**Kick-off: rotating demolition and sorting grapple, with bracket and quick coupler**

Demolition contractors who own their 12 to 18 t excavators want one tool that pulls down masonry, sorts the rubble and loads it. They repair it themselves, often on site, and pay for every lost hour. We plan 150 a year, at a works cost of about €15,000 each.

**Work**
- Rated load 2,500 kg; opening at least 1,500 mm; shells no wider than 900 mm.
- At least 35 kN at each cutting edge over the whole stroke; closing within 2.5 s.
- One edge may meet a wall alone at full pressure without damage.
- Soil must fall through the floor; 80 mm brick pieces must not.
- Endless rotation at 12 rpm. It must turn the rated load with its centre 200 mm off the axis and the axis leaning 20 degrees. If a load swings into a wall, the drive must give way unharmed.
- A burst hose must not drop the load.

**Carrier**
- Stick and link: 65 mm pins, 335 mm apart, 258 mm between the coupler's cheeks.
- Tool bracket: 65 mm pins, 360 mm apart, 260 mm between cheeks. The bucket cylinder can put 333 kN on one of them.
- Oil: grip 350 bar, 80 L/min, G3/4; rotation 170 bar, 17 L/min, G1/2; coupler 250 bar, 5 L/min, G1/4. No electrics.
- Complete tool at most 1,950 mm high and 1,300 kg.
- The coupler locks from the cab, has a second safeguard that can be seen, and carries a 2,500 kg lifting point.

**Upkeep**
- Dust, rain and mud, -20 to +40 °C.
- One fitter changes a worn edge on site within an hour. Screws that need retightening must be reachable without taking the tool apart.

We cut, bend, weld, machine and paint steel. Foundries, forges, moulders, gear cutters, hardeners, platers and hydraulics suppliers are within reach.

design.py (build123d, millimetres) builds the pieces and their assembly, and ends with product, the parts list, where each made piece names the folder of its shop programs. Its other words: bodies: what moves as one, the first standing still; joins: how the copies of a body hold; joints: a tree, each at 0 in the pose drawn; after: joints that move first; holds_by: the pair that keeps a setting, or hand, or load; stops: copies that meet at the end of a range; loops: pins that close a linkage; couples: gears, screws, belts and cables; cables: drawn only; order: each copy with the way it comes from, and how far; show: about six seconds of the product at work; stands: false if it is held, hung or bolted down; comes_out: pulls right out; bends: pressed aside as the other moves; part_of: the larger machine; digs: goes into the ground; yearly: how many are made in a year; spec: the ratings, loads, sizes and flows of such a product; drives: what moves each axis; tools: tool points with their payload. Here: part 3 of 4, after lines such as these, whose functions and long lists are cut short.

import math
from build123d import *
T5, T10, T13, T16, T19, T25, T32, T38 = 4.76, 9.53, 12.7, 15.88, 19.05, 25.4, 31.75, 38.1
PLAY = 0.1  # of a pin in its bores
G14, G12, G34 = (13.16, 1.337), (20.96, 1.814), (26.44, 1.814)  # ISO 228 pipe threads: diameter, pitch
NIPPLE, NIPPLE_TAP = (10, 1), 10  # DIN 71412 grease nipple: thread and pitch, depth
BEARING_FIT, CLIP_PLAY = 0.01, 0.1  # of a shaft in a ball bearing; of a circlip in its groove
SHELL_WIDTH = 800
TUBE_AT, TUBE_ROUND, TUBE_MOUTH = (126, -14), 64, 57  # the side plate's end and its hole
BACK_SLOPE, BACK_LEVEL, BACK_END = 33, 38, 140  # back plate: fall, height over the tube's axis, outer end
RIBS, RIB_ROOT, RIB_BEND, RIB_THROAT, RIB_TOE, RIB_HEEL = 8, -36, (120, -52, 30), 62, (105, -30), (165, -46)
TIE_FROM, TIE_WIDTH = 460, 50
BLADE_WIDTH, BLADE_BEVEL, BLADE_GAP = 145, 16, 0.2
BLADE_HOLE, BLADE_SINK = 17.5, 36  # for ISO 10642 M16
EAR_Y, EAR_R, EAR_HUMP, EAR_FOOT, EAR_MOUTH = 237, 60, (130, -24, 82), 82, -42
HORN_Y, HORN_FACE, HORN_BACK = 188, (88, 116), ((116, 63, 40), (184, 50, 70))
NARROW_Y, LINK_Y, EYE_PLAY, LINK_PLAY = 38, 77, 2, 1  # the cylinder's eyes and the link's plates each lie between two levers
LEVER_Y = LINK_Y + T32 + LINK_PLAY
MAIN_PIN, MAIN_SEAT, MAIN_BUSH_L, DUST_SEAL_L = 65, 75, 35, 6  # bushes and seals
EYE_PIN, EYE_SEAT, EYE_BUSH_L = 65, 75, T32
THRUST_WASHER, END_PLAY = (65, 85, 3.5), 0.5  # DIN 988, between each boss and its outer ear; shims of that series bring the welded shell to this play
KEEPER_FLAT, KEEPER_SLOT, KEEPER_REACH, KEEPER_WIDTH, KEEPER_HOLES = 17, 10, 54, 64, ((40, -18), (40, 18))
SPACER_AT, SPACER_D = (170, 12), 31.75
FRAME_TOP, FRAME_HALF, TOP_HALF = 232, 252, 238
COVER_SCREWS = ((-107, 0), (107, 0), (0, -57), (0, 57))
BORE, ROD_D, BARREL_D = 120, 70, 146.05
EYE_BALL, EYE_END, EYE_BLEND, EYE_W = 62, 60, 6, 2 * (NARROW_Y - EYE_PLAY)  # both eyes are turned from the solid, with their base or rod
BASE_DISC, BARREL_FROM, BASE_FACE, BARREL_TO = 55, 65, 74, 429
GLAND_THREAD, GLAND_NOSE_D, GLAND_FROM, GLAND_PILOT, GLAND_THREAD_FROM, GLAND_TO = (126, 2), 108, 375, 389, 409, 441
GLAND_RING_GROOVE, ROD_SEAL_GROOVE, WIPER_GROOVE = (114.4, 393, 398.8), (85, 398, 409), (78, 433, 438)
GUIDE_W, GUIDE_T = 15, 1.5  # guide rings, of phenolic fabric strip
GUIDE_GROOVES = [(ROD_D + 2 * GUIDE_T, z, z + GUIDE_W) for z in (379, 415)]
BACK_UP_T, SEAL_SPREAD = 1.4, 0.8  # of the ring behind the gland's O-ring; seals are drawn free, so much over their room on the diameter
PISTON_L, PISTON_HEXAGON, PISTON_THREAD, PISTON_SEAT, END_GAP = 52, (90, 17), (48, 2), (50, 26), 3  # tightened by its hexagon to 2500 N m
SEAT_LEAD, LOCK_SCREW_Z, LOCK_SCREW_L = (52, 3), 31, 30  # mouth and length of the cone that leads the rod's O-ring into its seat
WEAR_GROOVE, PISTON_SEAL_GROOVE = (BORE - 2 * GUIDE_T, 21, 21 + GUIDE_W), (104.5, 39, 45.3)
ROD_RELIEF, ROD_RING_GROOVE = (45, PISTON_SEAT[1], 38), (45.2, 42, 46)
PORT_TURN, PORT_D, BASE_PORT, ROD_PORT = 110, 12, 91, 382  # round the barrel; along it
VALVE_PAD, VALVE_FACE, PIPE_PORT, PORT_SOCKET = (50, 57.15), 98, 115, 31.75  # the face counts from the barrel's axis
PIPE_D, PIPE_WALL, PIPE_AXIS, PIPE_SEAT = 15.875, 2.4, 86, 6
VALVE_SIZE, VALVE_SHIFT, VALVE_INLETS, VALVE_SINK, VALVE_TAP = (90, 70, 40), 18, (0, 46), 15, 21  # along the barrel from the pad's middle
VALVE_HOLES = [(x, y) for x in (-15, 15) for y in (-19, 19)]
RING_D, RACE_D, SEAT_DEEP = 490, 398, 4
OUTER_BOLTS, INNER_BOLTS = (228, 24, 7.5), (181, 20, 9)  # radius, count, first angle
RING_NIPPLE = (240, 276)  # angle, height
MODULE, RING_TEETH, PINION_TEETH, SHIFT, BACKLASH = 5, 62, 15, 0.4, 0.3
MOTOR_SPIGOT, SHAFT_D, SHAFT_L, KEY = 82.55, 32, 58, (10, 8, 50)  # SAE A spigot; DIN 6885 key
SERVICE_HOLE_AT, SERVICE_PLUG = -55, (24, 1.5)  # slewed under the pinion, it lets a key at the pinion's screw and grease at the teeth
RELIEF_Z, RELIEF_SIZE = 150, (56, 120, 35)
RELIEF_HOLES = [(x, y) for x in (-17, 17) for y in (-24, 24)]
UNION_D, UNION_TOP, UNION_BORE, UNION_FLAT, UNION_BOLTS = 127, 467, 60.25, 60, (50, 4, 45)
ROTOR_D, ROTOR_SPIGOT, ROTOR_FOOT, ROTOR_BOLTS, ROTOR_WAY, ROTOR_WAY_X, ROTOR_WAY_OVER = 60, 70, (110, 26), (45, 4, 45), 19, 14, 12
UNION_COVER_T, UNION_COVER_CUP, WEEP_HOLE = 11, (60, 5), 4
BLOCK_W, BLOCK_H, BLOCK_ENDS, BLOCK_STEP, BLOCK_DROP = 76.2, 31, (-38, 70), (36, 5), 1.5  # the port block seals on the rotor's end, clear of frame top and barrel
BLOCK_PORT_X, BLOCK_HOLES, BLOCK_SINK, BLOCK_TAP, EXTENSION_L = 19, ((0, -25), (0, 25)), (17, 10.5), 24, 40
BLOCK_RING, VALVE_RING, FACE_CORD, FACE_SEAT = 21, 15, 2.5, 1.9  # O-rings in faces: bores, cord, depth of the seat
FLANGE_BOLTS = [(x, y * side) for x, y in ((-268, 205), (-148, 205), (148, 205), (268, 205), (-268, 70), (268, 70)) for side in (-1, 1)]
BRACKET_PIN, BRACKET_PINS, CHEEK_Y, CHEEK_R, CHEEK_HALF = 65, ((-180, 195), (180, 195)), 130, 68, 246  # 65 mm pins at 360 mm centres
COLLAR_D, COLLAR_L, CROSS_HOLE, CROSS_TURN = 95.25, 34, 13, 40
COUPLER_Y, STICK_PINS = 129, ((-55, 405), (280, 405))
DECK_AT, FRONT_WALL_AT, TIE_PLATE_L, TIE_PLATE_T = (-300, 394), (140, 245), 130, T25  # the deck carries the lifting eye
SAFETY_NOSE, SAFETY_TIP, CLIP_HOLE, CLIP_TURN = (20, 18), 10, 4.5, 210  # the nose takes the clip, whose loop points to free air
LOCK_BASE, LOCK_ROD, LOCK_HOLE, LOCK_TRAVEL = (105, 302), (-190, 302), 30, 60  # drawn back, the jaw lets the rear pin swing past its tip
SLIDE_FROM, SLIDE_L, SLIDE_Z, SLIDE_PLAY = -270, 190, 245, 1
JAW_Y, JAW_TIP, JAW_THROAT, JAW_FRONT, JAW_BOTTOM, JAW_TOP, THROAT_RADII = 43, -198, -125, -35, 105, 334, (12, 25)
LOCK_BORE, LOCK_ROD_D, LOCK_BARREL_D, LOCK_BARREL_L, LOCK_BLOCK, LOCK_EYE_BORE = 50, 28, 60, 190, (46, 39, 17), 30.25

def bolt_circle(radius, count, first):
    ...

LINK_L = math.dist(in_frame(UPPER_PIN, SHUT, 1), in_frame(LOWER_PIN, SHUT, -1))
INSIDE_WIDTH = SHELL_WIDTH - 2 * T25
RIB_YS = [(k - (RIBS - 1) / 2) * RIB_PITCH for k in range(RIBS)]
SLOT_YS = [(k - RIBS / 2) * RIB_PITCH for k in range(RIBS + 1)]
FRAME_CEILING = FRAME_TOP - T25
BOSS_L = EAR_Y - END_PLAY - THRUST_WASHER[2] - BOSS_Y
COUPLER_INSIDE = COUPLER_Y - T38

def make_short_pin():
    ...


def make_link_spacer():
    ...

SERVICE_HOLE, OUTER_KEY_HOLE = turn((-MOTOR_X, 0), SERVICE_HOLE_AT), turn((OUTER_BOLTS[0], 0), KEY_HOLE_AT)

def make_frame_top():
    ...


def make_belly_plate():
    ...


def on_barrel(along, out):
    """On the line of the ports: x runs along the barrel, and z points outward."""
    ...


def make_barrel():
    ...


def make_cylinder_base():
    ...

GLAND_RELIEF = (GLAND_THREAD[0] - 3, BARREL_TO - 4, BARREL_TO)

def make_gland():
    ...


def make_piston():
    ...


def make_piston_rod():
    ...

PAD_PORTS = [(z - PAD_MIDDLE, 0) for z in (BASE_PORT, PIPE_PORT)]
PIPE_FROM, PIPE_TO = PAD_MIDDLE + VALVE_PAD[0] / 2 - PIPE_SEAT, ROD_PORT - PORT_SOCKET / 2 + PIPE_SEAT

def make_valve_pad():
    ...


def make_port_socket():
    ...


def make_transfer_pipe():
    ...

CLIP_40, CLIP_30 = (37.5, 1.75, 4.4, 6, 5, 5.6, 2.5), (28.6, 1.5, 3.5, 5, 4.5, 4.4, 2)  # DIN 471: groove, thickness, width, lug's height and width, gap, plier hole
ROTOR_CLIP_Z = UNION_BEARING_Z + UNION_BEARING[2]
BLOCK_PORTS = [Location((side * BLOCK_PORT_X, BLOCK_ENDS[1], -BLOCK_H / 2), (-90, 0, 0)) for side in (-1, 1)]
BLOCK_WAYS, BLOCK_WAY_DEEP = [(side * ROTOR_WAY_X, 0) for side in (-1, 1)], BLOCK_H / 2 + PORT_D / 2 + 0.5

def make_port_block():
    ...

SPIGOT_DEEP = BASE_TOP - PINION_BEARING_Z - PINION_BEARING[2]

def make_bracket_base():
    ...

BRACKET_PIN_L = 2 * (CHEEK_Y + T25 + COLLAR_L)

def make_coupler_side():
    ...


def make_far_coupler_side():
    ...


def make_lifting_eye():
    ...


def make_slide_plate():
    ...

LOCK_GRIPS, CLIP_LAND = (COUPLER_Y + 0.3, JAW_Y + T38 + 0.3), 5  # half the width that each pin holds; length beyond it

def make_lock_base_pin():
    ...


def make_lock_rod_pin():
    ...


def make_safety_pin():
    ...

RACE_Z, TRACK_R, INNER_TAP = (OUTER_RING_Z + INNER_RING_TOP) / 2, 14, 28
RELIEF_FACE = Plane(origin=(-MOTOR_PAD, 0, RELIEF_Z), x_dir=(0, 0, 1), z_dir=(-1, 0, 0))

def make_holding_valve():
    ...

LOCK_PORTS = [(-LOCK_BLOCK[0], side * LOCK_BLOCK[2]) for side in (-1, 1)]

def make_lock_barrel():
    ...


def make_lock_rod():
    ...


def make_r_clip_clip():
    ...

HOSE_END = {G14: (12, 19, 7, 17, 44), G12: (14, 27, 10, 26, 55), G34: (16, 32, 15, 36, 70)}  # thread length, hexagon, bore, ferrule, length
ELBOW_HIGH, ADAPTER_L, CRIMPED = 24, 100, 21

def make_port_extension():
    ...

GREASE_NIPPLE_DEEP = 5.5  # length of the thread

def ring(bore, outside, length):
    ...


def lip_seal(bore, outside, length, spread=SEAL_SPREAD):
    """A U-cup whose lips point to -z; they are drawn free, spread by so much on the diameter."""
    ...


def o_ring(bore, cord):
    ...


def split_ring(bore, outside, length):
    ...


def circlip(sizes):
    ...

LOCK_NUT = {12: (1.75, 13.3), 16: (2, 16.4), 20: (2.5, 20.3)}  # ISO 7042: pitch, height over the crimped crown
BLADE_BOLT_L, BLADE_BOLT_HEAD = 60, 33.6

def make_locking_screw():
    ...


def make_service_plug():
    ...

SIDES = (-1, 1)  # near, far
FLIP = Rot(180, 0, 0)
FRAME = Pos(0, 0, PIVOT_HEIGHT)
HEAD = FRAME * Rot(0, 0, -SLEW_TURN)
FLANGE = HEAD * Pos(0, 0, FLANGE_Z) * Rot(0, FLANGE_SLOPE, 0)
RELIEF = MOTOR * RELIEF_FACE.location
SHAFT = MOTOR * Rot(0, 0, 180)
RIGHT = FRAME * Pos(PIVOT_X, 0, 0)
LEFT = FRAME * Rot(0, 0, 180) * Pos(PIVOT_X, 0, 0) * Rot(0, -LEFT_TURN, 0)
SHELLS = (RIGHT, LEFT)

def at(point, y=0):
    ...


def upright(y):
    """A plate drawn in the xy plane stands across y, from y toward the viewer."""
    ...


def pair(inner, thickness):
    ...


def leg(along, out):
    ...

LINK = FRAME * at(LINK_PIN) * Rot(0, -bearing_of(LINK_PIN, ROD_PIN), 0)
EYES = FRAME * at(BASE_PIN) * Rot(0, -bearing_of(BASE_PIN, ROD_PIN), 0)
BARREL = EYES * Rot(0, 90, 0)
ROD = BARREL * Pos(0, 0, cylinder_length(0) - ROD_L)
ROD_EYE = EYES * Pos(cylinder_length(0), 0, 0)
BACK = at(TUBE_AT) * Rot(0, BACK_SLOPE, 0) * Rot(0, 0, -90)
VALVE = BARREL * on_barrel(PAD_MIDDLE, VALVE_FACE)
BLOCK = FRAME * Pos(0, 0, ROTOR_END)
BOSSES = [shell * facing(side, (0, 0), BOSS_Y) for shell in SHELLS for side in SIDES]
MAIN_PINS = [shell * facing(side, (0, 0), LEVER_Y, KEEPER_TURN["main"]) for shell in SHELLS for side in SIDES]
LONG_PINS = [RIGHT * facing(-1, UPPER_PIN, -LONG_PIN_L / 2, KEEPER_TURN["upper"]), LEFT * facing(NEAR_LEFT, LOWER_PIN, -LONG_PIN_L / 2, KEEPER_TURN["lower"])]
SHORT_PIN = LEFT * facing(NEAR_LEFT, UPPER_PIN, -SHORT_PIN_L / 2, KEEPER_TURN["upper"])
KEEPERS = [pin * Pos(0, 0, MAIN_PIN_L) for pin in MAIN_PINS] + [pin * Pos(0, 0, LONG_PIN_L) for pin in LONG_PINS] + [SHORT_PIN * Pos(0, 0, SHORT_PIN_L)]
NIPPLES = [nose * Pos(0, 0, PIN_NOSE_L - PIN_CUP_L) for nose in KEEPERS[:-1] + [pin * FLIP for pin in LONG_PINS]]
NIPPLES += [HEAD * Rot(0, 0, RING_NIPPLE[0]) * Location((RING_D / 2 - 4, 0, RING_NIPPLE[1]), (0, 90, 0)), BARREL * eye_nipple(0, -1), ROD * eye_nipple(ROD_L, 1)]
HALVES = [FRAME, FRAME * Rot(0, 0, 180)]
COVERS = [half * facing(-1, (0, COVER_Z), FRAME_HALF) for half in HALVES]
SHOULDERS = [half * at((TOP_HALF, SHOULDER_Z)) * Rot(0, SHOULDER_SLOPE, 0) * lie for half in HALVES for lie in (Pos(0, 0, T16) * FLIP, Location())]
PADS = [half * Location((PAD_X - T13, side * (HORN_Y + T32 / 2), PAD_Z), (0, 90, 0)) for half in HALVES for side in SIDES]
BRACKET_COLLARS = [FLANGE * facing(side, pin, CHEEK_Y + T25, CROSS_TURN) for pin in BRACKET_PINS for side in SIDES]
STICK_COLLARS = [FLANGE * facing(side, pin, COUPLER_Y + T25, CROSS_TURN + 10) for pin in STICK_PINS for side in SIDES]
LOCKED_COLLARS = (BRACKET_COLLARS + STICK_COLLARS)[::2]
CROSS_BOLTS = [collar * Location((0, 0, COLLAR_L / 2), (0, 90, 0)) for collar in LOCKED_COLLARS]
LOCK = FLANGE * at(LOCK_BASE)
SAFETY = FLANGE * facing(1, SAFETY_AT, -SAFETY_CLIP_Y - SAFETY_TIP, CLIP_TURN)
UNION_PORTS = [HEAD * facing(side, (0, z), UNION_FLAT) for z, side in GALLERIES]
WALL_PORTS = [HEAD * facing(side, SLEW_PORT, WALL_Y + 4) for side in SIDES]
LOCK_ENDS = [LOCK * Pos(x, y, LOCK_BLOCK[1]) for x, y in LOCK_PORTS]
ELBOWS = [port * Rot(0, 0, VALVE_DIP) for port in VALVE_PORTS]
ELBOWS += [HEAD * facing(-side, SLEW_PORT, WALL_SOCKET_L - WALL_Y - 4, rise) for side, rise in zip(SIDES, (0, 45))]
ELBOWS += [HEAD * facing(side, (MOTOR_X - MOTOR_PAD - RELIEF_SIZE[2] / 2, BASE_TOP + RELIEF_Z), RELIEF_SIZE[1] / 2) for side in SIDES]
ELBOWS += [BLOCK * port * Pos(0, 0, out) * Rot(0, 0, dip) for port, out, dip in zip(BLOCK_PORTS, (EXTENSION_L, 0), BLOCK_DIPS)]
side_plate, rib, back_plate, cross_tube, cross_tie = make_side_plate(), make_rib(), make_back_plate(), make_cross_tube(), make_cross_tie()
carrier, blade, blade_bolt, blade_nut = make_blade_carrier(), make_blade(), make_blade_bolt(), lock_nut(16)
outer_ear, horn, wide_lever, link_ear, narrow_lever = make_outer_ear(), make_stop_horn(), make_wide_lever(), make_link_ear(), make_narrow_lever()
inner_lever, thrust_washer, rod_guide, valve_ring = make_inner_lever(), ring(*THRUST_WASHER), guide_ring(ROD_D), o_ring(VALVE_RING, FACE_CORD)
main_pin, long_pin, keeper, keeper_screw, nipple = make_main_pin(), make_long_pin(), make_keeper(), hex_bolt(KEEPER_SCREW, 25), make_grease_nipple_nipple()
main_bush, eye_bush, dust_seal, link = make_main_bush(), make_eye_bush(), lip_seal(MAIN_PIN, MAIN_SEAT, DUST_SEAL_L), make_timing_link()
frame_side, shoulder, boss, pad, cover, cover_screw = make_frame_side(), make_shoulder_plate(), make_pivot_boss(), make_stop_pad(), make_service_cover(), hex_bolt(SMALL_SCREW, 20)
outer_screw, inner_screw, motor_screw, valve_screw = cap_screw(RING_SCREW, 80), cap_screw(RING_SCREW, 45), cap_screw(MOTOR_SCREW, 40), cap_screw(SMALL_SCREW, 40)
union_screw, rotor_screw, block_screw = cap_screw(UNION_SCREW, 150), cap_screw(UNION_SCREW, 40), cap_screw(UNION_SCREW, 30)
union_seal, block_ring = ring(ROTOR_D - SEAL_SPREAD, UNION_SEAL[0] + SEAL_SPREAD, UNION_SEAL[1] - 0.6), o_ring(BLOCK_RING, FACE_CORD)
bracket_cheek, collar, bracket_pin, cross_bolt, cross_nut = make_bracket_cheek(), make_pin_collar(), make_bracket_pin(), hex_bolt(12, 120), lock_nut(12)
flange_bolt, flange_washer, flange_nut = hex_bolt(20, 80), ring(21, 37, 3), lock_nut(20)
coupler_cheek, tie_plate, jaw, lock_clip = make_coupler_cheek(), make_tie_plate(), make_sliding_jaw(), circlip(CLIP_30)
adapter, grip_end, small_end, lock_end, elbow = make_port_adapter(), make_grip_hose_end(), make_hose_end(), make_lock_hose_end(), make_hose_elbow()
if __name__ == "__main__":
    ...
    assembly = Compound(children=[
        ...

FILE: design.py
        FRAME * Pos(0, 0, ROTOR_CLIP_Z) * circlip(CLIP_40),  # Rotor circlip-1
        *[HEAD * Pos(x, y, UNION_TOP + UNION_COVER_T) * union_screw for x, y in bolt_circle(*UNION_BOLTS)],  # Union screw
        *[FRAME * Pos(x, y, FRAME_TOP + ROTOR_FOOT[1]) * rotor_screw for x, y in bolt_circle(*ROTOR_BOLTS)],  # Rotor screw
        BLOCK * make_port_block(),  # Port block-1
        *[BLOCK * Pos(x, y, -FACE_SEAT / 2) * block_ring for x, y in BLOCK_WAYS],  # Block O-ring
        *[BLOCK * Pos(x, y, BLOCK_STEP[1] + BLOCK_SINK[1] - BLOCK_H) * FLIP * block_screw for x, y in BLOCK_HOLES],  # Block screw
        BLOCK * BLOCK_PORTS[0] * make_port_extension(),  # Port extension-1

        FRAME * Pos(0, 0, FRAME_TOP - T38) * make_frame_top(),  # Frame top-1
        FRAME * Pos(*SERVICE_HOLE, FRAME_CEILING) * FLIP * make_service_plug(),  # Service plug-1
        *[half * upright(T25 - FRAME_HALF) * frame_side for half in HALVES],  # Frame side
        FRAME * upright(0) * make_belly_plate(),  # Belly plate-1
        *[place * shoulder for place in SHOULDERS],  # Shoulder plate
        *[place * pad for place in PADS],  # Stop pad
        *[place * boss for place in BOSSES],  # Pivot boss
        *[place * Pos(0, 0, z) * main_bush for place in BOSSES for z in (DUST_SEAL_L + 1, BOSS_L - DUST_SEAL_L - 1 - MAIN_BUSH_L)],  # Main bush
        *[place * end * dust_seal for place in BOSSES for end in (Pos(0, 0, 1), Pos(0, 0, BOSS_L - 1) * FLIP)],  # Dust seal
        *[place * cover for place in COVERS],  # Service cover
        *[place * Pos(x, y, T5) * cover_screw for place in COVERS for x, y in COVER_SCREWS],  # Cover screw

        *[shell * at(TUBE_AT) * upright(0) * cross_tube for shell in SHELLS],  # Cross tube
        *[shell * BACK * Pos(0, 0, BACK_LEVEL - T16) * back_plate for shell in SHELLS],  # Back plate
        *[shell * upright(y + T19 / 2) * rib for shell in SHELLS for y in RIB_YS],  # Rib
        *[shell * place * side_plate for shell in SHELLS for place in pair(INSIDE_WIDTH / 2, T25)],  # Side plate
        *[shell * leg(TIE_FROM + TIE_WIDTH / 2, -T19 - T13) * cross_tie for shell in SHELLS],  # Cross tie
        *[shell * leg(BLADE_WIDTH / 2, -T19) * carrier for shell in SHELLS],  # Blade carrier
        *[shell * leg(BLADE_WIDTH / 2, 0) * blade for shell in SHELLS],  # Blade
        *[shell * leg(BLADE_WIDTH / 2, T19 - (BLADE_SINK - BLADE_BOLT_HEAD) / 2) * Pos(x, 0, 0) * blade_bolt for shell in SHELLS for x in SLOT_YS],  # Blade bolt
        *[shell * leg(BLADE_WIDTH / 2, -T19) * Pos(x, 0, 0) * FLIP * blade_nut for shell in SHELLS for x in SLOT_YS],  # Blade nut
        *[shell * place * outer_ear for shell in SHELLS for place in pair(EAR_Y, T38)],  # Outer ear
        *[shell * place * horn for shell in SHELLS for place in pair(HORN_Y, T32)],  # Stop horn
        *[RIGHT * place * wide_lever for place in pair(LEVER_Y, T32)],  # Wide lever
        *[RIGHT * place * inner_lever for place in pair(NARROW_Y, T32)],  # Inner lever
        *[LEFT * place * link_ear for place in pair(LEVER_Y, T32)],  # Link ear
        *[LEFT * place * narrow_lever for place in pair(NARROW_Y, T32)],  # Narrow lever

        *[place * main_pin for place in MAIN_PINS],  # Main pin
        *[place * Pos(0, 0, BOSS_L + END_PLAY / 2) * thrust_washer for place in BOSSES],  # Thrust washer
        *[place * long_pin for place in LONG_PINS],  # Long pin
        SHORT_PIN * make_short_pin(),  # Short pin-1
        *[place * keeper for place in KEEPERS],  # Keeper
        *[place * Pos(x, y, T10) * keeper_screw for place in KEEPERS for x, y in KEEPER_HOLES],  # Keeper screw
        *[place * nipple for place in NIPPLES],  # Grease nipple
        *[LINK * place * link for place in pair(LINK_Y, T32)],  # Timing link
        LINK * at(SPACER_AT) * upright(0) * make_link_spacer(),  # Link spacer-1
        *[LINK * Pos(x, 0, 0) * place * eye_bush for place in pair(LINK_Y, EYE_BUSH_L) for x in (0, LINK_L)],  # Eye bush
        *[eye * place * eye_bush for eye in (EYES, ROD_EYE) for place in pair(EYE_W / 2 - EYE_BUSH_L, EYE_BUSH_L)],  # Eye bush

        BARREL * make_barrel(),  # Barrel-1
        BARREL * make_cylinder_base(),  # Cylinder base-1
        VALVE * make_valve_pad(),  # Valve pad-1
        BARREL * on_barrel((PIPE_FROM + PIPE_TO) / 2, PIPE_AXIS) * Rot(0, 90, 0) * make_transfer_pipe(),  # Transfer pipe-1
        BARREL * on_barrel(ROD_PORT, VALVE_FACE) * make_port_socket(),  # Port socket-1
        VALVE * make_holding_valve(),  # Holding valve-1
        *[VALVE * Pos(x, y, FACE_SEAT / 2) * valve_ring for x, y in PAD_PORTS],  # Valve O-ring
        *[VALVE * Pos(x, y, VALVE_SIZE[2] - VALVE_SINK) * valve_screw for x, y in VALVE_HOLES],  # Valve screw
        BARREL * make_gland(),  # Gland-1
        BARREL * Pos(0, 0, (sum(GLAND_RING_GROOVE[1:]) - BACK_UP_T) / 2) * o_ring(114, 3.5),  # Gland O-ring-1
        BARREL * Pos(0, 0, GLAND_RING_GROOVE[2] - BACK_UP_T) * split_ring(GLAND_RING_GROOVE[0], BORE, BACK_UP_T),  # Back-up ring-1
        *[BARREL * Pos(0, 0, z + 0.1) * rod_guide for _, z, _ in GUIDE_GROOVES],  # Rod guide ring
        BARREL * Pos(0, 0, ROD_SEAL_GROOVE[2] - 10.5) * lip_seal(ROD_D, ROD_SEAL_GROOVE[0], 10, 1.2),  # Rod seal-1
        BARREL * Pos(0, 0, WIPER_GROOVE[2] - 0.2) * FLIP * lip_seal(ROD_D, WIPER_GROOVE[0], 4.8),  # Wiper-1
        ROD * make_piston_rod(),  # Piston rod-1
        ROD * make_piston(),  # Piston-1
        ROD * Pos(0, 0, sum(ROD_RING_GROOVE[1:]) / 2) * o_ring(44.5, 3),  # Rod O-ring-1
        ROD * Pos(0, 0, WEAR_GROOVE[1] + 0.1) * split_ring(WEAR_GROOVE[0], BORE - PLAY / 2, GUIDE_W - 0.2),  # Wear ring-1
        ROD * Pos(0, 0, PISTON_SEAL_GROOVE[1] + 0.4) * ring(PISTON_SEAL_GROOVE[0] - 1.1, BORE + 1.1, 5.5),  # Piston seal-1
        ROD * Location((ROD_RELIEF[0] / 2 + LOCK_SCREW_L, 0, LOCK_SCREW_Z), (0, 90, 0)) * make_locking_screw(),  # Locking screw-1

        FLANGE * make_bracket_base(),  # Bracket base-1
        *[FLANGE * Rot(0, 0, angle) * upright(-CHEEK_Y) * bracket_cheek for angle in (0, 180)],  # Bracket cheek
        *[FLANGE * Pos(x, y, T25) * flange_washer for x, y in FLANGE_BOLTS],  # Flange washer
        *[FLANGE * Pos(x, y, T25 + 3) * flange_bolt for x, y in FLANGE_BOLTS],  # Flange bolt
        *[FLANGE * Pos(x, y, -T25) * FLIP * flange_nut for x, y in FLANGE_BOLTS],  # Flange nut
        *[place * collar for place in BRACKET_COLLARS + STICK_COLLARS],  # Pin collar
        *[place * Pos(0, 0, COLLAR_L - BRACKET_PIN_L) * bracket_pin for place in LOCKED_COLLARS],  # Bracket pin
        *[place * Pos(0, 0, COLLAR_D / 2) * cross_bolt for place in CROSS_BOLTS],  # Cross bolt
        *[place * FLIP * Pos(0, 0, COLLAR_D / 2) * cross_nut for place in CROSS_BOLTS],  # Cross nut

        FLANGE * upright(-COUPLER_INSIDE) * make_coupler_side(),  # Coupler side-1
        FLANGE * upright(COUPLER_Y) * make_far_coupler_side(),  # Far coupler side-1
        *[FLANGE * place * coupler_cheek for place in pair(COUPLER_Y, T25)],  # Coupler cheek
        FLANGE * at(DECK_AT) * Pos(0, 0, -TIE_PLATE_T) * tie_plate,  # Tie plate-1
        FLANGE * at(FRONT_WALL_AT) * Rot(0, -90, 0) * Pos(0, 0, -TIE_PLATE_T) * tie_plate,  # Tie plate-2
        FLANGE * upright(T25 / 2) * make_lifting_eye(),  # Lifting eye-1
        FLANGE * Pos(SLIDE_FROM, 0, SLIDE_Z) * make_slide_plate(),  # Slide plate-1
        *[FLANGE * place * jaw for place in pair(JAW_Y, T38)],  # Sliding jaw
        LOCK * make_lock_barrel(),  # Lock barrel-1
        LOCK * make_lock_rod(),  # Lock rod-1
        LOCK * upright(0) * make_lock_base_pin(),  # Lock base pin-1
        FLANGE * at(LOCK_ROD) * upright(0) * make_lock_rod_pin(),  # Lock rod pin-1
        *[FLANGE * at(pin) * place * lock_clip for pin, grip in zip((LOCK_BASE, LOCK_ROD), LOCK_GRIPS) for place in pair(grip + CLIP_PLAY / 2, CLIP_30[1])],  # Lock circlip
        SAFETY * make_safety_pin(),  # Safety pin-1

        SAFETY * Pos(0, 0, SAFETY_TIP) * Rot(0, 0, 180) * make_r_clip_clip(),  # R-clip-1

        *[place * adapter for place in UNION_PORTS],  # Port adapter
        *[place * Pos(0, 0, ADAPTER_L) * grip_end for place in UNION_PORTS],  # Grip hose end
        *[place * small_end for place in WALL_PORTS],  # Hose end
        *[place * lock_end for place in LOCK_ENDS],  # Lock hose end
        *[place * elbow for place in ELBOWS],  # Hose elbow
    ])


# ---- The product
def spot(place, x=0, y=0, z=0):
    return [round(v, 3) for v in (place * Pos(x, y, z)).position]


def way(place, x=0, y=0, z=1):
    return [round(v, 5) for v in ((place * Pos(x, y, z)).position - place.position).normalized()]


def copies(name, first, last=None):
    return [f"{name}-{k}" for k in range(first, (last or first) + 1)]


def each(*names):
    return [f"{name}-1" for name in names]


def made(name, material, finish, **more):
    return {name: {"folder": name.lower().replace(" ", "_"), "material": material, "finish": finish, **more}}


def bought(name, material, finish, grams, *threads):
    return {"bought": name, "material": material, "finish": finish, "grams": grams, **({"threads": list(threads)} if threads else {})}


def thread(male, size, place, z0, z1):
    return {"male": male, "d": size[0], "pitch": size[1], "from": spot(place, z=z0), "to": spot(place, z=z1)}


def put(names, direction=None, travel=None, **more):
    return {"put": [names] if isinstance(names, str) else names, **({"from": direction, "travel": travel} if direction else {}), **more}


def by_way(names, *moves):
    """Straight moves from its place outward, each a direction and a distance."""
    return put(names, path=[[round(distance * v, 3) for v in direction] for direction, distance in moves])


def both_sides(place, near, far, travel):
    return [put(near, way(place, 0, -1, 0), travel), put(far, way(place, 0, 1, 0), travel)]


def hose(d, finish, start, middle, end):
    """start and end: body and the place of a ferrule's mouth, z outward. middle: body and point."""
    points = [Vector(spot(start[1])), *(Vector(p) for _, p in middle), Vector(spot(end[1]))]
    ways = [way(start[1]), *([round(v, 3) for v in ((b - a).normalized() + (c - b).normalized()).normalized()] for a, b, c in zip(points, points[1:], points[2:])), way(end[1], z=-1)]
    through = [[body, list(p), w] for body, p, w in zip((start[0], *(b for b, _ in middle), end[0]), points, ways)]
    return {"d": d, "finish": finish, "through": [[start[0], spot(start[1], z=-CRIMPED), ways[0]], *through, [end[0], spot(end[1], z=-CRIMPED), ways[-1]]]}


def route(body, place, points, side=1):
    return [(body, spot(place, x, side * y, z)) for x, y, z in points]


S355, WEAR, CRMO, CASE, C45 = "structural steel S355", "wear steel 450 HB", "alloy steel 42CrMo4", "case-hardening steel 16MnCr5", "steel C45"
BLACK, RED, BRIGHT, ZINC = "#1c1f25 paint", "#c0202a paint", "bright steel", "zinc steel"
ORIGIN, UP, DOWN, ACROSS = Location(), [0, 0, 1], [0, 0, -1], [0, 1, 0]
PAINTED = ("Head base", "Head wall", "Tall end wall", "Short end wall", "Tall head rib", "Short head rib", "Head flange", "Hose guard", "Wall socket", "Torque arm",
           "Frame top", "Belly plate", "Shoulder plate", "Stop pad", "Pivot boss", "Service cover",
           "Cross tube", "Back plate", "Outer ear", "Stop horn", "Wide lever", "Inner lever", "Link ear", "Narrow lever", "Keeper", "Link spacer",
           "Cylinder base", "Valve pad", "Transfer pipe", "Port socket", "Bracket base", "Bracket cheek", "Pin collar", "Coupler cheek", "Tie plate", "Lifting eye", "Frame side")
# What rubs on rubble or pins, or carries more than S355 bears, is of weldable wear plate, warmed to 150 C for welding
HARD_PAINTED = ("Side plate", "Rib", "Cross tie", "Blade carrier", "Timing link", "Coupler side", "Far coupler side", "Slide plate", "Sliding jaw")
# One blade stalled against a wall tilts the ring with 118 kN m
SLEWING_RING = "crossed roller slewing ring 490 x 305 x 73, static tilting moment 165 kN m, internal gear m5 z62, preloaded, sealed"
ORBITAL_MOTOR = "orbital hydraulic motor 315 mL, four-hole SAE A flange, 32 mm keyed shaft, 175 bar"
LOCK_CYLINDER = "coupler hydraulic cylinder 50/28 x 80 with check valve, 250 bar"
PINION_ROLLERS = "cylindrical roller bearing NU1010 C3, 50 x 80 x 16"
SPRINGY = {"flexible": True}
HOSE_NAMES = {G14: "G1/4 for DN6", G12: "G1/2", G34: "G3/4 for DN19"}


def hose_fitting(kind, size, grams):
    return bought(f"crimped swivel hose {kind}, male {HOSE_NAMES[size]}, with face seal, 400 bar", ZINC, ZINC, grams, thread(True, size, ORIGIN, 0, -HOSE_END[size][0]))


def seal(name, material, grams):
    return bought(name, material, "black rubber", grams)


PIECES = {name: entry for pieces, steel in ((PAINTED, S355), (HARD_PAINTED, WEAR)) for piece in pieces for name, entry in made(piece, steel, BLACK).items()} | {
    **made("Blade", WEAR, RED),
    **made("Main pin", CRMO, "blackened steel"), **made("Long pin", CRMO, "blackened steel"), **made("Short pin", CRMO, "blackened steel"), **made("Bracket pin", CRMO, BRIGHT),
    **made("Main bush", CASE, BRIGHT), **made("Eye bush", CASE, BRIGHT), **made("Pinion", CASE, BRIGHT), **made("Pinion washer", C45, "blackened steel"),
    **made("Lock base pin", CRMO, ZINC), **made("Lock rod pin", CRMO, ZINC), **made("Safety pin", CRMO, ZINC),
    **made("Union housing", C45, "blackened steel"), **made("Union rotor", CRMO, BRIGHT), **made("Union cover", C45, "blackened steel"), **made("Port block", C45, "blackened steel"),
    **made("Barrel", S355, BLACK, threads=[thread(False, GLAND_THREAD, ORIGIN, BARREL_TO, GLAND_THREAD_FROM)]),
    **made("Gland", C45, "blackened steel", threads=[thread(True, GLAND_THREAD, ORIGIN, GLAND_THREAD_FROM, GLAND_RELIEF[1])]),
    **made("Piston", CRMO, BRIGHT, threads=[thread(False, PISTON_THREAD, ORIGIN, 0, PISTON_SEAT[1])]),
    **made("Piston rod", CRMO, "chrome", threads=[thread(True, PISTON_THREAD, ORIGIN, 0, ROD_RELIEF[1])]),
    "Outer race": bought(SLEWING_RING, CRMO, BLACK, 21000, thread(False, NIPPLE, Rot(0, 0, RING_NIPPLE[0]) * Location((RING_D / 2 - 4, 0, RING_NIPPLE[1]), (0, 90, 0)), 0, -9)),
    "Inner race": bought(SLEWING_RING, CRMO, "blackened steel", 21500, *[thread(False, (16, 2), Pos(x, y, FRAME_TOP - SEAT_DEEP), 0, INNER_TAP) for x, y in bolt_circle(*INNER_BOLTS)]),
    "Motor case": bought(ORBITAL_MOTOR, "cast iron", BLACK, 10500, *[thread(False, (8, 1.25), RELIEF_FACE.location * Pos(x, y, 0), 0, -18) for x, y in RELIEF_HOLES]),
    "Motor shaft": bought(ORBITAL_MOTOR, CRMO, BRIGHT, 1400, thread(False, (10, 1.5), Pos(0, 0, -SPIGOT_DEEP - SHAFT_L), 0, 24)),
    "Key": bought("parallel key DIN6885 A 10 x 8 x 50, steel C45", C45, BRIGHT, 30),
    "Relief valve": bought("cross-over relief valve for orbital motor, 170 bar, 2 x G1/2", "steel", ZINC, 1700,
                           *[thread(False, G12, Location((0, side * RELIEF_SIZE[1] / 2, RELIEF_SIZE[2] / 2), (-side * 90, 0, 0)), 0, -16) for side in SIDES]),
    "Holding valve": bought("dual load-holding valve with overload relief, flanged to the cylinder, 350 bar, 80 L/min, 2 x G1/2", "steel", ZINC, 1900,
                            *[thread(False, G12, Pos(x, 0, VALVE_SIZE[2]), 0, -16) for x in VALVE_INLETS]),
    "Lock barrel": bought(LOCK_CYLINDER, "steel", BLACK, 4300, *[thread(False, G14, Pos(x, y, LOCK_BLOCK[1]), 0, -13) for x, y in LOCK_PORTS]),
    "Lock rod": bought(LOCK_CYLINDER, "steel, hard chromed", "chrome", 1800),
    "R-clip": bought("R-clip 4 mm, for 16 to 20 mm pin, DIN11024, zinc-plated", "spring steel", ZINC, 18.19) | SPRINGY,
    "Pinion bearing outer": bought(PINION_ROLLERS, "bearing steel", BRIGHT, 170), "Pinion bearing inner": bought(PINION_ROLLERS, "bearing steel", BRIGHT, 100),
    "Union bearing outer": bought("ball bearing 6008-2RS, 40 x 68 x 15", "bearing steel", BRIGHT, 120), "Union bearing inner": bought("ball bearing 6008-2RS, 40 x 68 x 15", "bearing steel", BRIGHT, 70),
    "Rotor circlip": bought("shaft circlip DIN 471 40 x 1.75, groove 37.5 x 1.85", "spring steel", "blackened spring steel", 6.01) | SPRINGY,
    "Lock circlip": bought("shaft circlip DIN 471 30 x 1.5, groove 28.6 x 1.6", "spring steel", "blackened spring steel", 3.3) | SPRINGY,
    "Thrust washer": bought("support washer DIN 988 SS 65 x 85 x 3.5, hardened", "spring steel", "blackened spring steel", 65),
    # The union's and the piston's seals bridge their gaps with a hard slide ring, which is drawn in one with its energiser
    "Union seal": seal("rotary swivel seal 60 x 71 x 4.2, polyurethane slide ring on a nitrile energiser, 400 bar", "rubber NBR", 6),
    "Dust seal": seal("pin dust seal 65 x 75 x 6", "rubber NBR", 6), "V-ring": seal("V-ring seal V-60A", "rubber NBR", 5),
    "Rod seal": seal("U-cup rod seal 70 x 85 x 10, 400 bar", "TPU", 18), "Wiper": seal("rod wiper 70 x 78 x 5", "rubber NBR", 4),
    "Piston seal": seal("double-acting piston seal 120 x 104.5 x 6.3, glass-filled polyamide slide ring on a nitrile energiser, 400 bar", "rubber NBR", 20),
    **{name: bought(f"split guide ring {size} x 15, phenolic fabric", "phenolic laminate", "#8a6a3c plastic", grams) | SPRINGY
       for name, size, grams in (("Wear ring", "117 x 120", 11), ("Rod guide ring", "70 x 73", 6), ("Union guide ring", "60 x 63", 5))},
    "Back-up ring": bought("split back-up ring 114.4 x 120 x 1.4", "PTFE", "white plastic", 3) | SPRINGY,
    # The O-rings are of 90 Shore A
    **{name: {"bought": f"ORING {size}", "material": "rubber NBR"} for name, size in (("Gland O-ring", "114x3.5"), ("Rod O-ring", "44.5x3"), ("Valve O-ring", "15x2.5"), ("Block O-ring", "21x2.5"))},
    "Grease nipple": bought("grease nipple M10x1, DIN 71412 A, straight", ZINC, ZINC, 6.1, thread(True, NIPPLE, ORIGIN, -GREASE_NIPPLE_DEEP, 0)),
    "Service plug": bought("screw plug DIN908 M24x1.5, steel, hexagon socket 12", "steel", ZINC, 58, thread(True, SERVICE_PLUG, ORIGIN, 0, -14)),
    "Port adapter": bought("port extension adapter G3/4 x 100, with face seal, 400 bar", ZINC, ZINC, 560, thread(True, G34, ORIGIN, 0, -16), thread(False, G34, ORIGIN, ADAPTER_L, ADAPTER_L - 19)),
    "Port extension": bought("port extension adapter G1/2 x 40, with face seal, 400 bar", ZINC, ZINC, 170, thread(True, G12, ORIGIN, 0, -14), thread(False, G12, ORIGIN, EXTENSION_L, EXTENSION_L - 17)),
    "Grip hose end": hose_fitting("end", G34, 370), "Hose end": hose_fitting("end", G12, 190), "Lock hose end": hose_fitting("end", G14, 70), "Hose elbow": hose_fitting("elbow", G12, 250),
    "Blade bolt": bought("countersunk socket screw ISO 10642 M16 x 60, 10.9", "steel", "blackened steel", 108, thread(True, (16, 2), ORIGIN, -10, -BLADE_BOLT_L)),
    **{name: bought(f"all-metal lock nut ISO 7042 M{d}, class 10", "steel", finish, grams, thread(False, (d, LOCK_NUT[d][0]), ORIGIN, 0, LOCK_NUT[d][1]))
       for name, d, finish, grams in (("Blade nut", 16, "blackened steel", 37), ("Flange nut", 20, ZINC, 70), ("Cross nut", 12, ZINC, 17))},
    # Socket screws are of class 12.9 and hexagon bolts of 10.9
    **{name: {"bought": size, "finish": "blackened steel"} for name, size in (
        ("Outer race screw", "ISO4762 M16x80"), ("Inner race screw", "ISO4762 M16x45"), ("Motor screw", "ISO4762 M12x40"), ("Valve screw", "ISO4762 M8x40"), ("Pinion screw", "ISO4762 M10x25"),
        ("Union screw", "ISO4762 M10x150"), ("Torque stop", "ISO4762 M16x20"), ("Rotor screw", "ISO4762 M10x40"), ("Block screw", "ISO4762 M10x30"),
        ("Locking screw", "ISO4026 M8x30"), ("Keeper screw", "ISO4017 M10x25"))},
    **{name: {"bought": size, "finish": ZINC} for name, size in (
        ("Cover screw", "ISO4017 M8x20"), ("Flange bolt", "ISO4017 M20x80"), ("Flange washer", "ISO7089 M20"), ("Cross bolt", "ISO4017 M12x120"))}}

BOLTS_A_BLADE = len(SLOT_YS)


def of_shell(k, name, count=1):
    return copies(name, k * count + 1, (k + 1) * count)


def shell_lugs(k):
    """Each pair of lugs on a shell, from the middle outward."""
    inner = [copies(name, 1, 2) for name in (("Inner lever", "Wide lever"), ("Narrow lever", "Link ear"))[k]]
    return inner + [of_shell(k, "Stop horn", 2), of_shell(k, "Outer ear", 2)]


def shell_copies(k):
    counts = {"Cross tube": 1, "Back plate": 1, "Rib": RIBS, "Side plate": 2, "Cross tie": 1, "Blade carrier": 1, "Blade": 1, "Blade bolt": BOLTS_A_BLADE, "Blade nut": BOLTS_A_BLADE,
              "Main pin": 2, "Thrust washer": 2, "Keeper": 2, "Keeper screw": 4, "Grease nipple": 2}
    return [name for piece, count in counts.items() for name in of_shell(k, piece, count)] + sum(shell_lugs(k), [])


def shell_welds(k):
    tube, back, tie, carrier = (of_shell(k, name)[0] for name in ("Cross tube", "Back plate", "Cross tie", "Blade carrier"))
    return ([[back, tube]] + [[rib, other] for rib in of_shell(k, "Rib", RIBS) for other in (tube, back, tie, carrier)]
            + [[plate, other] for plate in of_shell(k, "Side plate", 2) for other in (tube, back, tie, carrier)] + [[lug, other] for lug in sum(shell_lugs(k), []) for other in (tube, back)])


def shell_steps(k):
    shell = SHELLS[k]
    back, face = shell * BACK, shell * leg(0, 0)
    return [put(of_shell(k, "Cross tube")), put(of_shell(k, "Back plate"), way(back), 80), put(of_shell(k, "Rib", RIBS), way(back, 0, 1, 0), 200),
            *[s for near, far in shell_lugs(k) for s in both_sides(shell, near, far, SHELL_WIDTH / 2)],
            put(of_shell(k, "Cross tie"), way(face), 60), *both_sides(shell, *of_shell(k, "Side plate", 2), 60), put(of_shell(k, "Blade carrier"), way(face), 60)]


def blade_steps(k):
    face = SHELLS[k] * leg(0, 0)
    return [put(of_shell(k, "Blade"), way(face), 40), put(of_shell(k, "Blade bolt", BOLTS_A_BLADE), way(face), 70), put(of_shell(k, "Blade nut", BOLTS_A_BLADE), way(face, z=-1), 30)]


def pin_steps(name, k, travel, *nipples):
    """A pin, its keeper, the keeper's screws and the pin's nipples."""
    out = way(KEEPERS[k])
    return [put(name, out, travel), by_way(copies("Keeper", k + 1), (way(KEEPERS[k], 1, 0, 0), 8), (out, 25)), put(copies("Keeper screw", 2 * k + 1, 2 * k + 2), out, 35), *map(nipple_step, nipples)]


def nipple_step(number):
    return put(copies("Grease nipple", number), way(NIPPLES[number - 1]), 25)


def pivot_steps(k):
    return [s for n in (2 * k + 1, 2 * k + 2) for s in (put(copies("Thrust washer", n), DOWN, 130), *pin_steps(f"Main pin-{n}", n - 1, 200, n))]


def group(name, *steps):
    return {"group": name, "steps": list(steps)}


# MAG fillet welds: a throat of 10 mm round the cross tubes, 3 mm on the transfer pipe, 4 mm on its blocks and 6 mm elsewhere; the cylinder's base is butt-welded right through
# The valve pad's fillet lies over its filled bevel; the stop pads get no weld along their feet, where the wings' necks run out
# The frame's top is welded to the sides from inside and outside; the outer seams fill a ground vee 6 mm deep, and are drawn dressed flush
# The safety pin passes close under the coupler's deck, so its seams fill ground vees 10 mm deep in both faces, and are drawn dressed flush
COUPLER_SIDES = each("Coupler side", "Far coupler side")
WELDS = shell_welds(0) + shell_welds(1) + [
    *[[wall, other] for wall in copies("Head wall", 1, 2) for other in each("Head base", "Head flange", "Tall end wall", "Short end wall")],
    *[[wall, other] for wall in each("Tall end wall", "Short end wall") for other in each("Head base", "Head flange")],
    *[[f"{name}-{k}", f"Head wall-{k}"] for k in (1, 2) for name in ("Tall head rib", "Short head rib", "Hose guard", "Wall socket")],
    *[[f"{name}-{k}", other] for k in (1, 2) for name in ("Tall head rib", "Short head rib") for other in each("Head base", "Head flange")],
    *[[side, other] for side in copies("Frame side", 1, 2) for other in each("Frame top", "Belly plate")],
    *[[f"{name}-{k}", f"Frame side-{side}"] for k, side in enumerate((1, 2, 2, 1), 1) for name in ("Pivot boss", "Stop pad", "Shoulder plate")],
    *[[name, "Frame top-1"] for name in copies("Shoulder plate", 1, 4)],
    *[["Link spacer-1", name] for name in copies("Timing link", 1, 2)],
    ["Cylinder base-1", "Barrel-1"], *[[block, other] for block in each("Valve pad", "Port socket") for other in each("Transfer pipe", "Barrel")],
    *[[f"Bracket cheek-{k}", "Bracket base-1"] for k in (1, 2)],
    *[[f"Pin collar-{k + 1}", f"{'Bracket' if k < 4 else 'Coupler'} cheek-{k % 2 + 1}"] for k in range(8)],
    *[[side, other] for k, side in enumerate(COUPLER_SIDES, 1) for other in (f"Coupler cheek-{k}", *copies("Tie plate", 1, 2))],
    ["Lifting eye-1", "Tie plate-1"], *[[name, "Slide plate-1"] for name in copies("Sliding jaw", 1, 2)]]
PRESSED = [*[[f"{name}-{k + 1}", f"Pivot boss-{k // 2 + 1}"] for k in range(8) for name in ("Main bush", "Dust seal")],
           *[[f"Eye bush-{k + 1}", (*copies("Timing link", 1, 2), *each("Cylinder base", "Piston rod"))[k // 2]] for k in range(8)],
           ["Pinion bearing inner-1", "Pinion-1"], ["Union bearing inner-1", "Union rotor-1"], ["V-ring-1", "Union rotor-1"], ["Lock base pin-1", "Coupler side-1"], ["Lock rod pin-1", "Sliding jaw-1"],
           ["Rod seal-1", "Gland-1"]]  # the U-cup is folded into a closed groove, where its outer lip grips
SNAPPED = [["Rotor circlip-1", "Union rotor-1"], *[[f"Lock circlip-{k + 1}", pin] for k, pin in enumerate(2 * ["Lock base pin-1"] + 2 * ["Lock rod pin-1"])]]

SAFETY_OUT, CLIP_OUT = 340, 100
ALONG_ROD, NORMAL = way(BARREL), way(FLANGE)
FLANGE_ROWS = (((1, 3, 5, 7), (0, -1)), ((2, 4, 6, 8), (0, 1)), ((9, 10), (-1, 0)), ((11, 12), (1, 0)))  # bolts, and the way to their edge
ORDER = [
    put("Head base-1"), put(each("Tall end wall", "Short end wall"), UP, 60), put(copies("Head wall", 1, 2), UP, 260),
    *both_sides(HEAD, "Wall socket-1", "Wall socket-2", 60), *both_sides(HEAD, "Hose guard-1", "Hose guard-2", 60), put("Head flange-1", UP, 60),
    *both_sides(HEAD, each("Tall head rib", "Short head rib"), ["Tall head rib-2", "Short head rib-2"], 90),
    *[by_way(f"Hose elbow-{k + 1}", (way(ELBOWS[k]), 30), (UP, 200)) for k in (2, 3)],
    put(each("Pinion bearing outer", "Pinion bearing inner"), UP, 260), put("Pinion-1", DOWN, 90),
    group("motor", put(each("Motor case", "Motor shaft")), put("Key-1", way(SHAFT, 1, 0, 0), 20), put("Relief valve-1", way(RELIEF), 30), put(copies("Valve screw", 1, 4), way(RELIEF), 55),
          *[put(f"Hose elbow-{k + 1}", way(ELBOWS[k]), 25) for k in (4, 5)]),
    put("@motor", UP, 300), put(copies("Motor screw", 1, 4), UP, 220), put("Pinion washer-1", DOWN, 30), put("Pinion screw-1", DOWN, 45),
    put(each("Outer race", "Inner race"), DOWN, 80), put(copies("Outer race screw", 1, OUTER_BOLTS[1]), DOWN, 85), nipple_step(9),

    group("frame", put("Frame top-1"), put(copies("Frame side", 1, 2), DOWN, 40), put(copies("Shoulder plate", 1, 4), UP, 110), put(copies("Stop pad", 1, 2), [1, 0, 0], 60), put(copies("Stop pad", 3, 4), [-1, 0, 0], 60),
          *[put(f"Pivot boss-{k + 1}", way(place), 120) for k, place in enumerate(BOSSES)], put("Belly plate-1", DOWN, 90),
          *[put(f"{name}-{2 * k + end}", way(place, z=2 * end - 3), 60) for name in ("Main bush", "Dust seal") for k, place in enumerate(BOSSES) for end in (1, 2)],
          put("Service plug-1", DOWN, 30), put("Union rotor-1", UP, 60), put(copies("Rotor screw", 1, 4), UP, 60)),
    put("@frame", DOWN, 260),
    put(copies("Inner race screw", 1, INNER_BOLTS[1]), DOWN, 400),
    put("V-ring-1", in_place="opened"), put("Torque stop-1", UP, 240),
    group("union", put("Union housing-1"), put([*copies("Union seal", 1, 3), "Union guide ring-1"], in_place="opened"), put("Torque arm-1", DOWN, 30)),
    put("@union", UP, 230), put(each("Union bearing outer", "Union bearing inner"), UP, 90), put("Rotor circlip-1", UP, 80), put("Union cover-1", UP, 80), put(copies("Union screw", 1, 4), UP, 230),
    group("port block", put("Port block-1"), put(copies("Block O-ring", 1, 2), UP, 10), put("Hose elbow-8", ACROSS, 25), put("Port extension-1", ACROSS, 60), put("Hose elbow-7", ACROSS, 25)),
    by_way("@port block", (DOWN, 80), ([1, 0, 0], 450)), put(copies("Block screw", 1, 2), DOWN, 360),

    group("cylinder", put("Barrel-1"), put("Cylinder base-1", way(BARREL, z=-1), 30),
          group("port line", put("Transfer pipe-1"), put("Valve pad-1", way(BARREL, z=-1), 20), put("Port socket-1", ALONG_ROD, 20)), put("@port line", way(VALVE), 30),
          *both_sides(EYES, "Eye bush-5", "Eye bush-6", 45), nipple_step(10),
          group("rod", put("Piston rod-1"), *both_sides(ROD_EYE, "Eye bush-7", "Eye bush-8", 45), nipple_step(11),
                group("gland", put("Gland-1"), put([*each("Back-up ring", "Gland O-ring", "Rod seal", "Wiper"), *copies("Rod guide ring", 1, 2)], in_place="opened")),
                put("@gland", way(BARREL, z=-1), 200), put("Rod O-ring-1", in_place="opened"), put("Piston-1", way(BARREL, z=-1), 60), put("Locking screw-1", way(ROD, 1, 0, 0), 45),
                put(each("Wear ring", "Piston seal"), in_place="opened")),
          put("@rod", ALONG_ROD, 200),
          group("valve", put("Holding valve-1"), put(copies("Valve O-ring", 1, 2), way(VALVE, z=-1), 10)), put("@valve", way(VALVE), 30), put(copies("Valve screw", 5, 8), way(VALVE), 60)),
    group("link", put("Link spacer-1"), *both_sides(LINK, "Timing link-1", "Timing link-2", 30), *both_sides(LINK, copies("Eye bush", 1, 2), copies("Eye bush", 3, 4), 45)),
    group("left shell", *shell_steps(1), *blade_steps(1), put("@link", [1, 0, 0], 200), *pin_steps("Long pin-2", 5, 330, 6, 8), put("@cylinder", UP, 220), *pin_steps("Short pin-1", 6, 180)),
    put("@left shell", [-1, 0, 0], 790), *pivot_steps(1),
    *[by_way(f"Hose elbow-{k + 1}", (way(VALVE), 18), ([1, 0, 0], 130), (DOWN, 35), (ACROSS, -20), ([1, 0, 0], 520)) for k in (0, 1)],
    group("right shell", *shell_steps(0), *blade_steps(0)),
    put("@right shell", [1, 0, 0], 200), *pivot_steps(0), *pin_steps("Long pin-1", 4, 420, 5, 7),
    *both_sides(FRAME, "Service cover-1", "Service cover-2", 30), *both_sides(FRAME, copies("Cover screw", 1, 4), copies("Cover screw", 5, 8), 30),
    *both_sides(HEAD, "Port adapter-1", "Port adapter-2", 140), *both_sides(HEAD, each("Grip hose end", "Hose end"), ["Grip hose end-2", "Hose end-2"], 30),

    group("bracket", put("Bracket base-1"), put(copies("Bracket cheek", 1, 2), NORMAL, 30), *both_sides(FLANGE, ["Pin collar-1", "Pin collar-3"], ["Pin collar-2", "Pin collar-4"], 30)),
    put("@bracket", NORMAL, 40),
    *[by_way([f"{name}-{k}" for k in row], (NORMAL, lift), (way(FLANGE, *outward, 0), 120))
      for name, lift in (("Flange washer", 10), ("Flange bolt", 85), ("Flange nut", -32)) for row, outward in FLANGE_ROWS],
    group("slide", put("Slide plate-1"), put(copies("Sliding jaw", 1, 2), way(FLANGE, 1, 0, 0), 280), put(each("Lock barrel", "Lock rod"), NORMAL, 100),
          put("Lock rod pin-1", way(FLANGE, 0, -1, 0), 190), *both_sides(FLANGE, "Lock circlip-3", "Lock circlip-4", 15)),
    group("coupler", put("Coupler side-1"), put(copies("Tie plate", 1, 2), way(FLANGE, 0, 1, 0), 30), put("Far coupler side-1", way(FLANGE, 0, 1, 0), 40), put("Lifting eye-1", NORMAL, 80),
          *both_sides(FLANGE, "Coupler cheek-1", "Coupler cheek-2", 30), *both_sides(FLANGE, ["Pin collar-5", "Pin collar-7"], ["Pin collar-6", "Pin collar-8"], 30),
          put("@slide", way(FLANGE, -1, 0, 0), 540), put("Lock base pin-1", way(FLANGE, 0, -1, 0), 290), *both_sides(FLANGE, "Lock circlip-1", "Lock circlip-2", 15), put(copies("Lock hose end", 1, 2), NORMAL, 30)),
    put("@coupler", NORMAL, 180), put(copies("Bracket pin", 1, 4), way(FLANGE, 0, -1, 0), 400),
    *[s for k, place in enumerate(CROSS_BOLTS, 1) for s in (put(f"Cross bolt-{k}", way(place), 120), put(f"Cross nut-{k}", way(place, z=-1), 25))],
    put("Safety pin-1", way(SAFETY), SAFETY_OUT), put("R-clip-1", way(SAFETY, 1, 0, 0), CLIP_OUT)]

GRIP_MOUTH, MOUTH, LOCK_MOUTH = (Pos(0, 0, HOSE_END[size][4]) for size in (G34, G12, G14))
ELBOW_MOUTH = Location((HOSE_END[G12][4], 0, ELBOW_HIGH), (0, 90, 0))
GRIP_RUN = ((-8, 370, 425), (-45, 470, 505), (-74, 485, 620), (-45, 440, 747), (70, 370, 862), (210, 320, 901), (480, 255, 952), (640, 220, 1028), (738, 192, 1165))
SLEW_RUN = ((-62, 410, 382), (-64, 520, 478), (-34, 545, 603), (40, 512, 726), (262, 410, 816), (450, 348, 858), (620, 285, 940), (770, 212, 1120))
LOCK_RUN = ((168, 17, 1005), (126, 17, 1105), (128, 17, 1192), (190, 17, 1240))
# The inner slew hoses cross over round the union, with a radius of 85 mm or more; they are of compact DN8 hose, which bends to 60
MOTOR_RUNS = (((69, -78, 386), (96, -7, 421), (52, 57, 454), (-28, 83, 469)), ((47, 88, 459), (94, 17, 479), (61, -63, 481), (-24, -90, 476)))
# The inner grip hoses, 660 and 550 mm of ISO 18752 compact DN12 hose for 350 bar, lie in loops that roll as the barrel moves, never under its least radius of 90 mm
# Each has points that stay with the frame, and points that go with the barrel
SHUT_RUN = ((120, 147, 130), (126, 189, 17), (49, 208, -39)), ((-51, 211, -38), (-158, 197, 25))
OPEN_RUN = ((126, 108, 109), (116, 151, 17), (50, 183, -22)), ((-32, 197, -17), (-121, 190, 38))
GRIP_BAR, SLEW_BAR, RELIEF_BAR, LOCK_BAR, MOTOR_ML = 350, 140, 170, 250, 315
PAYLOAD, CLOSING_FORCE, STALL_FORCE = 2500, 35000, 113000  # kg; N: the least that is asked at each blade, and the most that the cylinder gives when one blade alone meets the work
CARRIER_FORCE = 333000  # N on a bracket pin, from the bucket cylinder of an 18 t carrier
PUSH = GRIP_BAR / 10 * math.pi * BORE**2 / 4
SLEW_PER_BAR = MOTOR_ML / (20 * math.pi) * 0.85 * RING_TEETH / PINION_TEETH * 0.95
LOCK_PUSH = LOCK_BAR / 10 * math.pi * LOCK_BORE**2 / 4

product = {
    "name": "Rotating demolition and sorting grapple",
    "yearly": 150,
    "part_of": "excavator",
    "stands": False,
    "digs": copies("Blade", 1, 2) + copies("Blade carrier", 1, 2) + copies("Side plate", 1, 4),
    "pieces": PIECES,
    "bodies": {
        "head": ["Head base-1"],
        "frame": [*each("Frame top", "Belly plate", "Inner race", "Union rotor", "Union bearing inner", "Rotor circlip", "V-ring", "Port block", "Port extension", "Service plug"), *copies("Hose elbow", 7, 8),
                  *[name for piece, count in (("Frame side", 2), ("Shoulder plate", 4), ("Stop pad", 4), ("Pivot boss", 4), ("Main bush", 8), ("Dust seal", 8), ("Service cover", 2), ("Cover screw", 8),
                                              ("Inner race screw", INNER_BOLTS[1]), ("Block O-ring", 2), ("Block screw", 2), ("Rotor screw", 4)) for name in copies(piece, 1, count)]],
        "pinion": each("Motor shaft", "Key", "Pinion", "Pinion washer", "Pinion screw", "Pinion bearing inner"),
        "right shell": [*shell_copies(0), "Long pin-1", "Keeper-5", *copies("Keeper screw", 9, 10), "Grease nipple-5", "Grease nipple-7"],
        "left shell": [*shell_copies(1), "Long pin-2", "Short pin-1", *copies("Keeper", 6, 7), *copies("Keeper screw", 11, 14), "Grease nipple-6", "Grease nipple-8"],
        "link": ["Link spacer-1", *copies("Timing link", 1, 2), *copies("Eye bush", 1, 4)],
        "barrel": [*each("Barrel", "Cylinder base", "Gland", "Gland O-ring", "Back-up ring", "Rod seal", "Wiper", "Valve pad", "Transfer pipe", "Port socket", "Holding valve"), *copies("Rod guide ring", 1, 2),
                   *copies("Valve O-ring", 1, 2), *copies("Valve screw", 5, 8), *copies("Hose elbow", 1, 2), *copies("Eye bush", 5, 6), "Grease nipple-10"],
        "rod": [*each("Piston rod", "Piston", "Rod O-ring", "Wear ring", "Piston seal", "Locking screw"), *copies("Eye bush", 7, 8), "Grease nipple-11"],
        "jaw": [*each("Slide plate", "Lock rod", "Lock rod pin"), *copies("Sliding jaw", 1, 2), *copies("Lock circlip", 3, 4)],
        "safety pin": ["Safety pin-1"],
        "clip": ["R-clip-1"]},
    # The gland and every screw in a tapped hole also have threadlocker, which is not listed as a join
    "joins": [[*pair_, "weld"] for pair_ in WELDS] + [[*pair_, "press"] for pair_ in PRESSED] + [[*pair_, "snap"] for pair_ in SNAPPED],
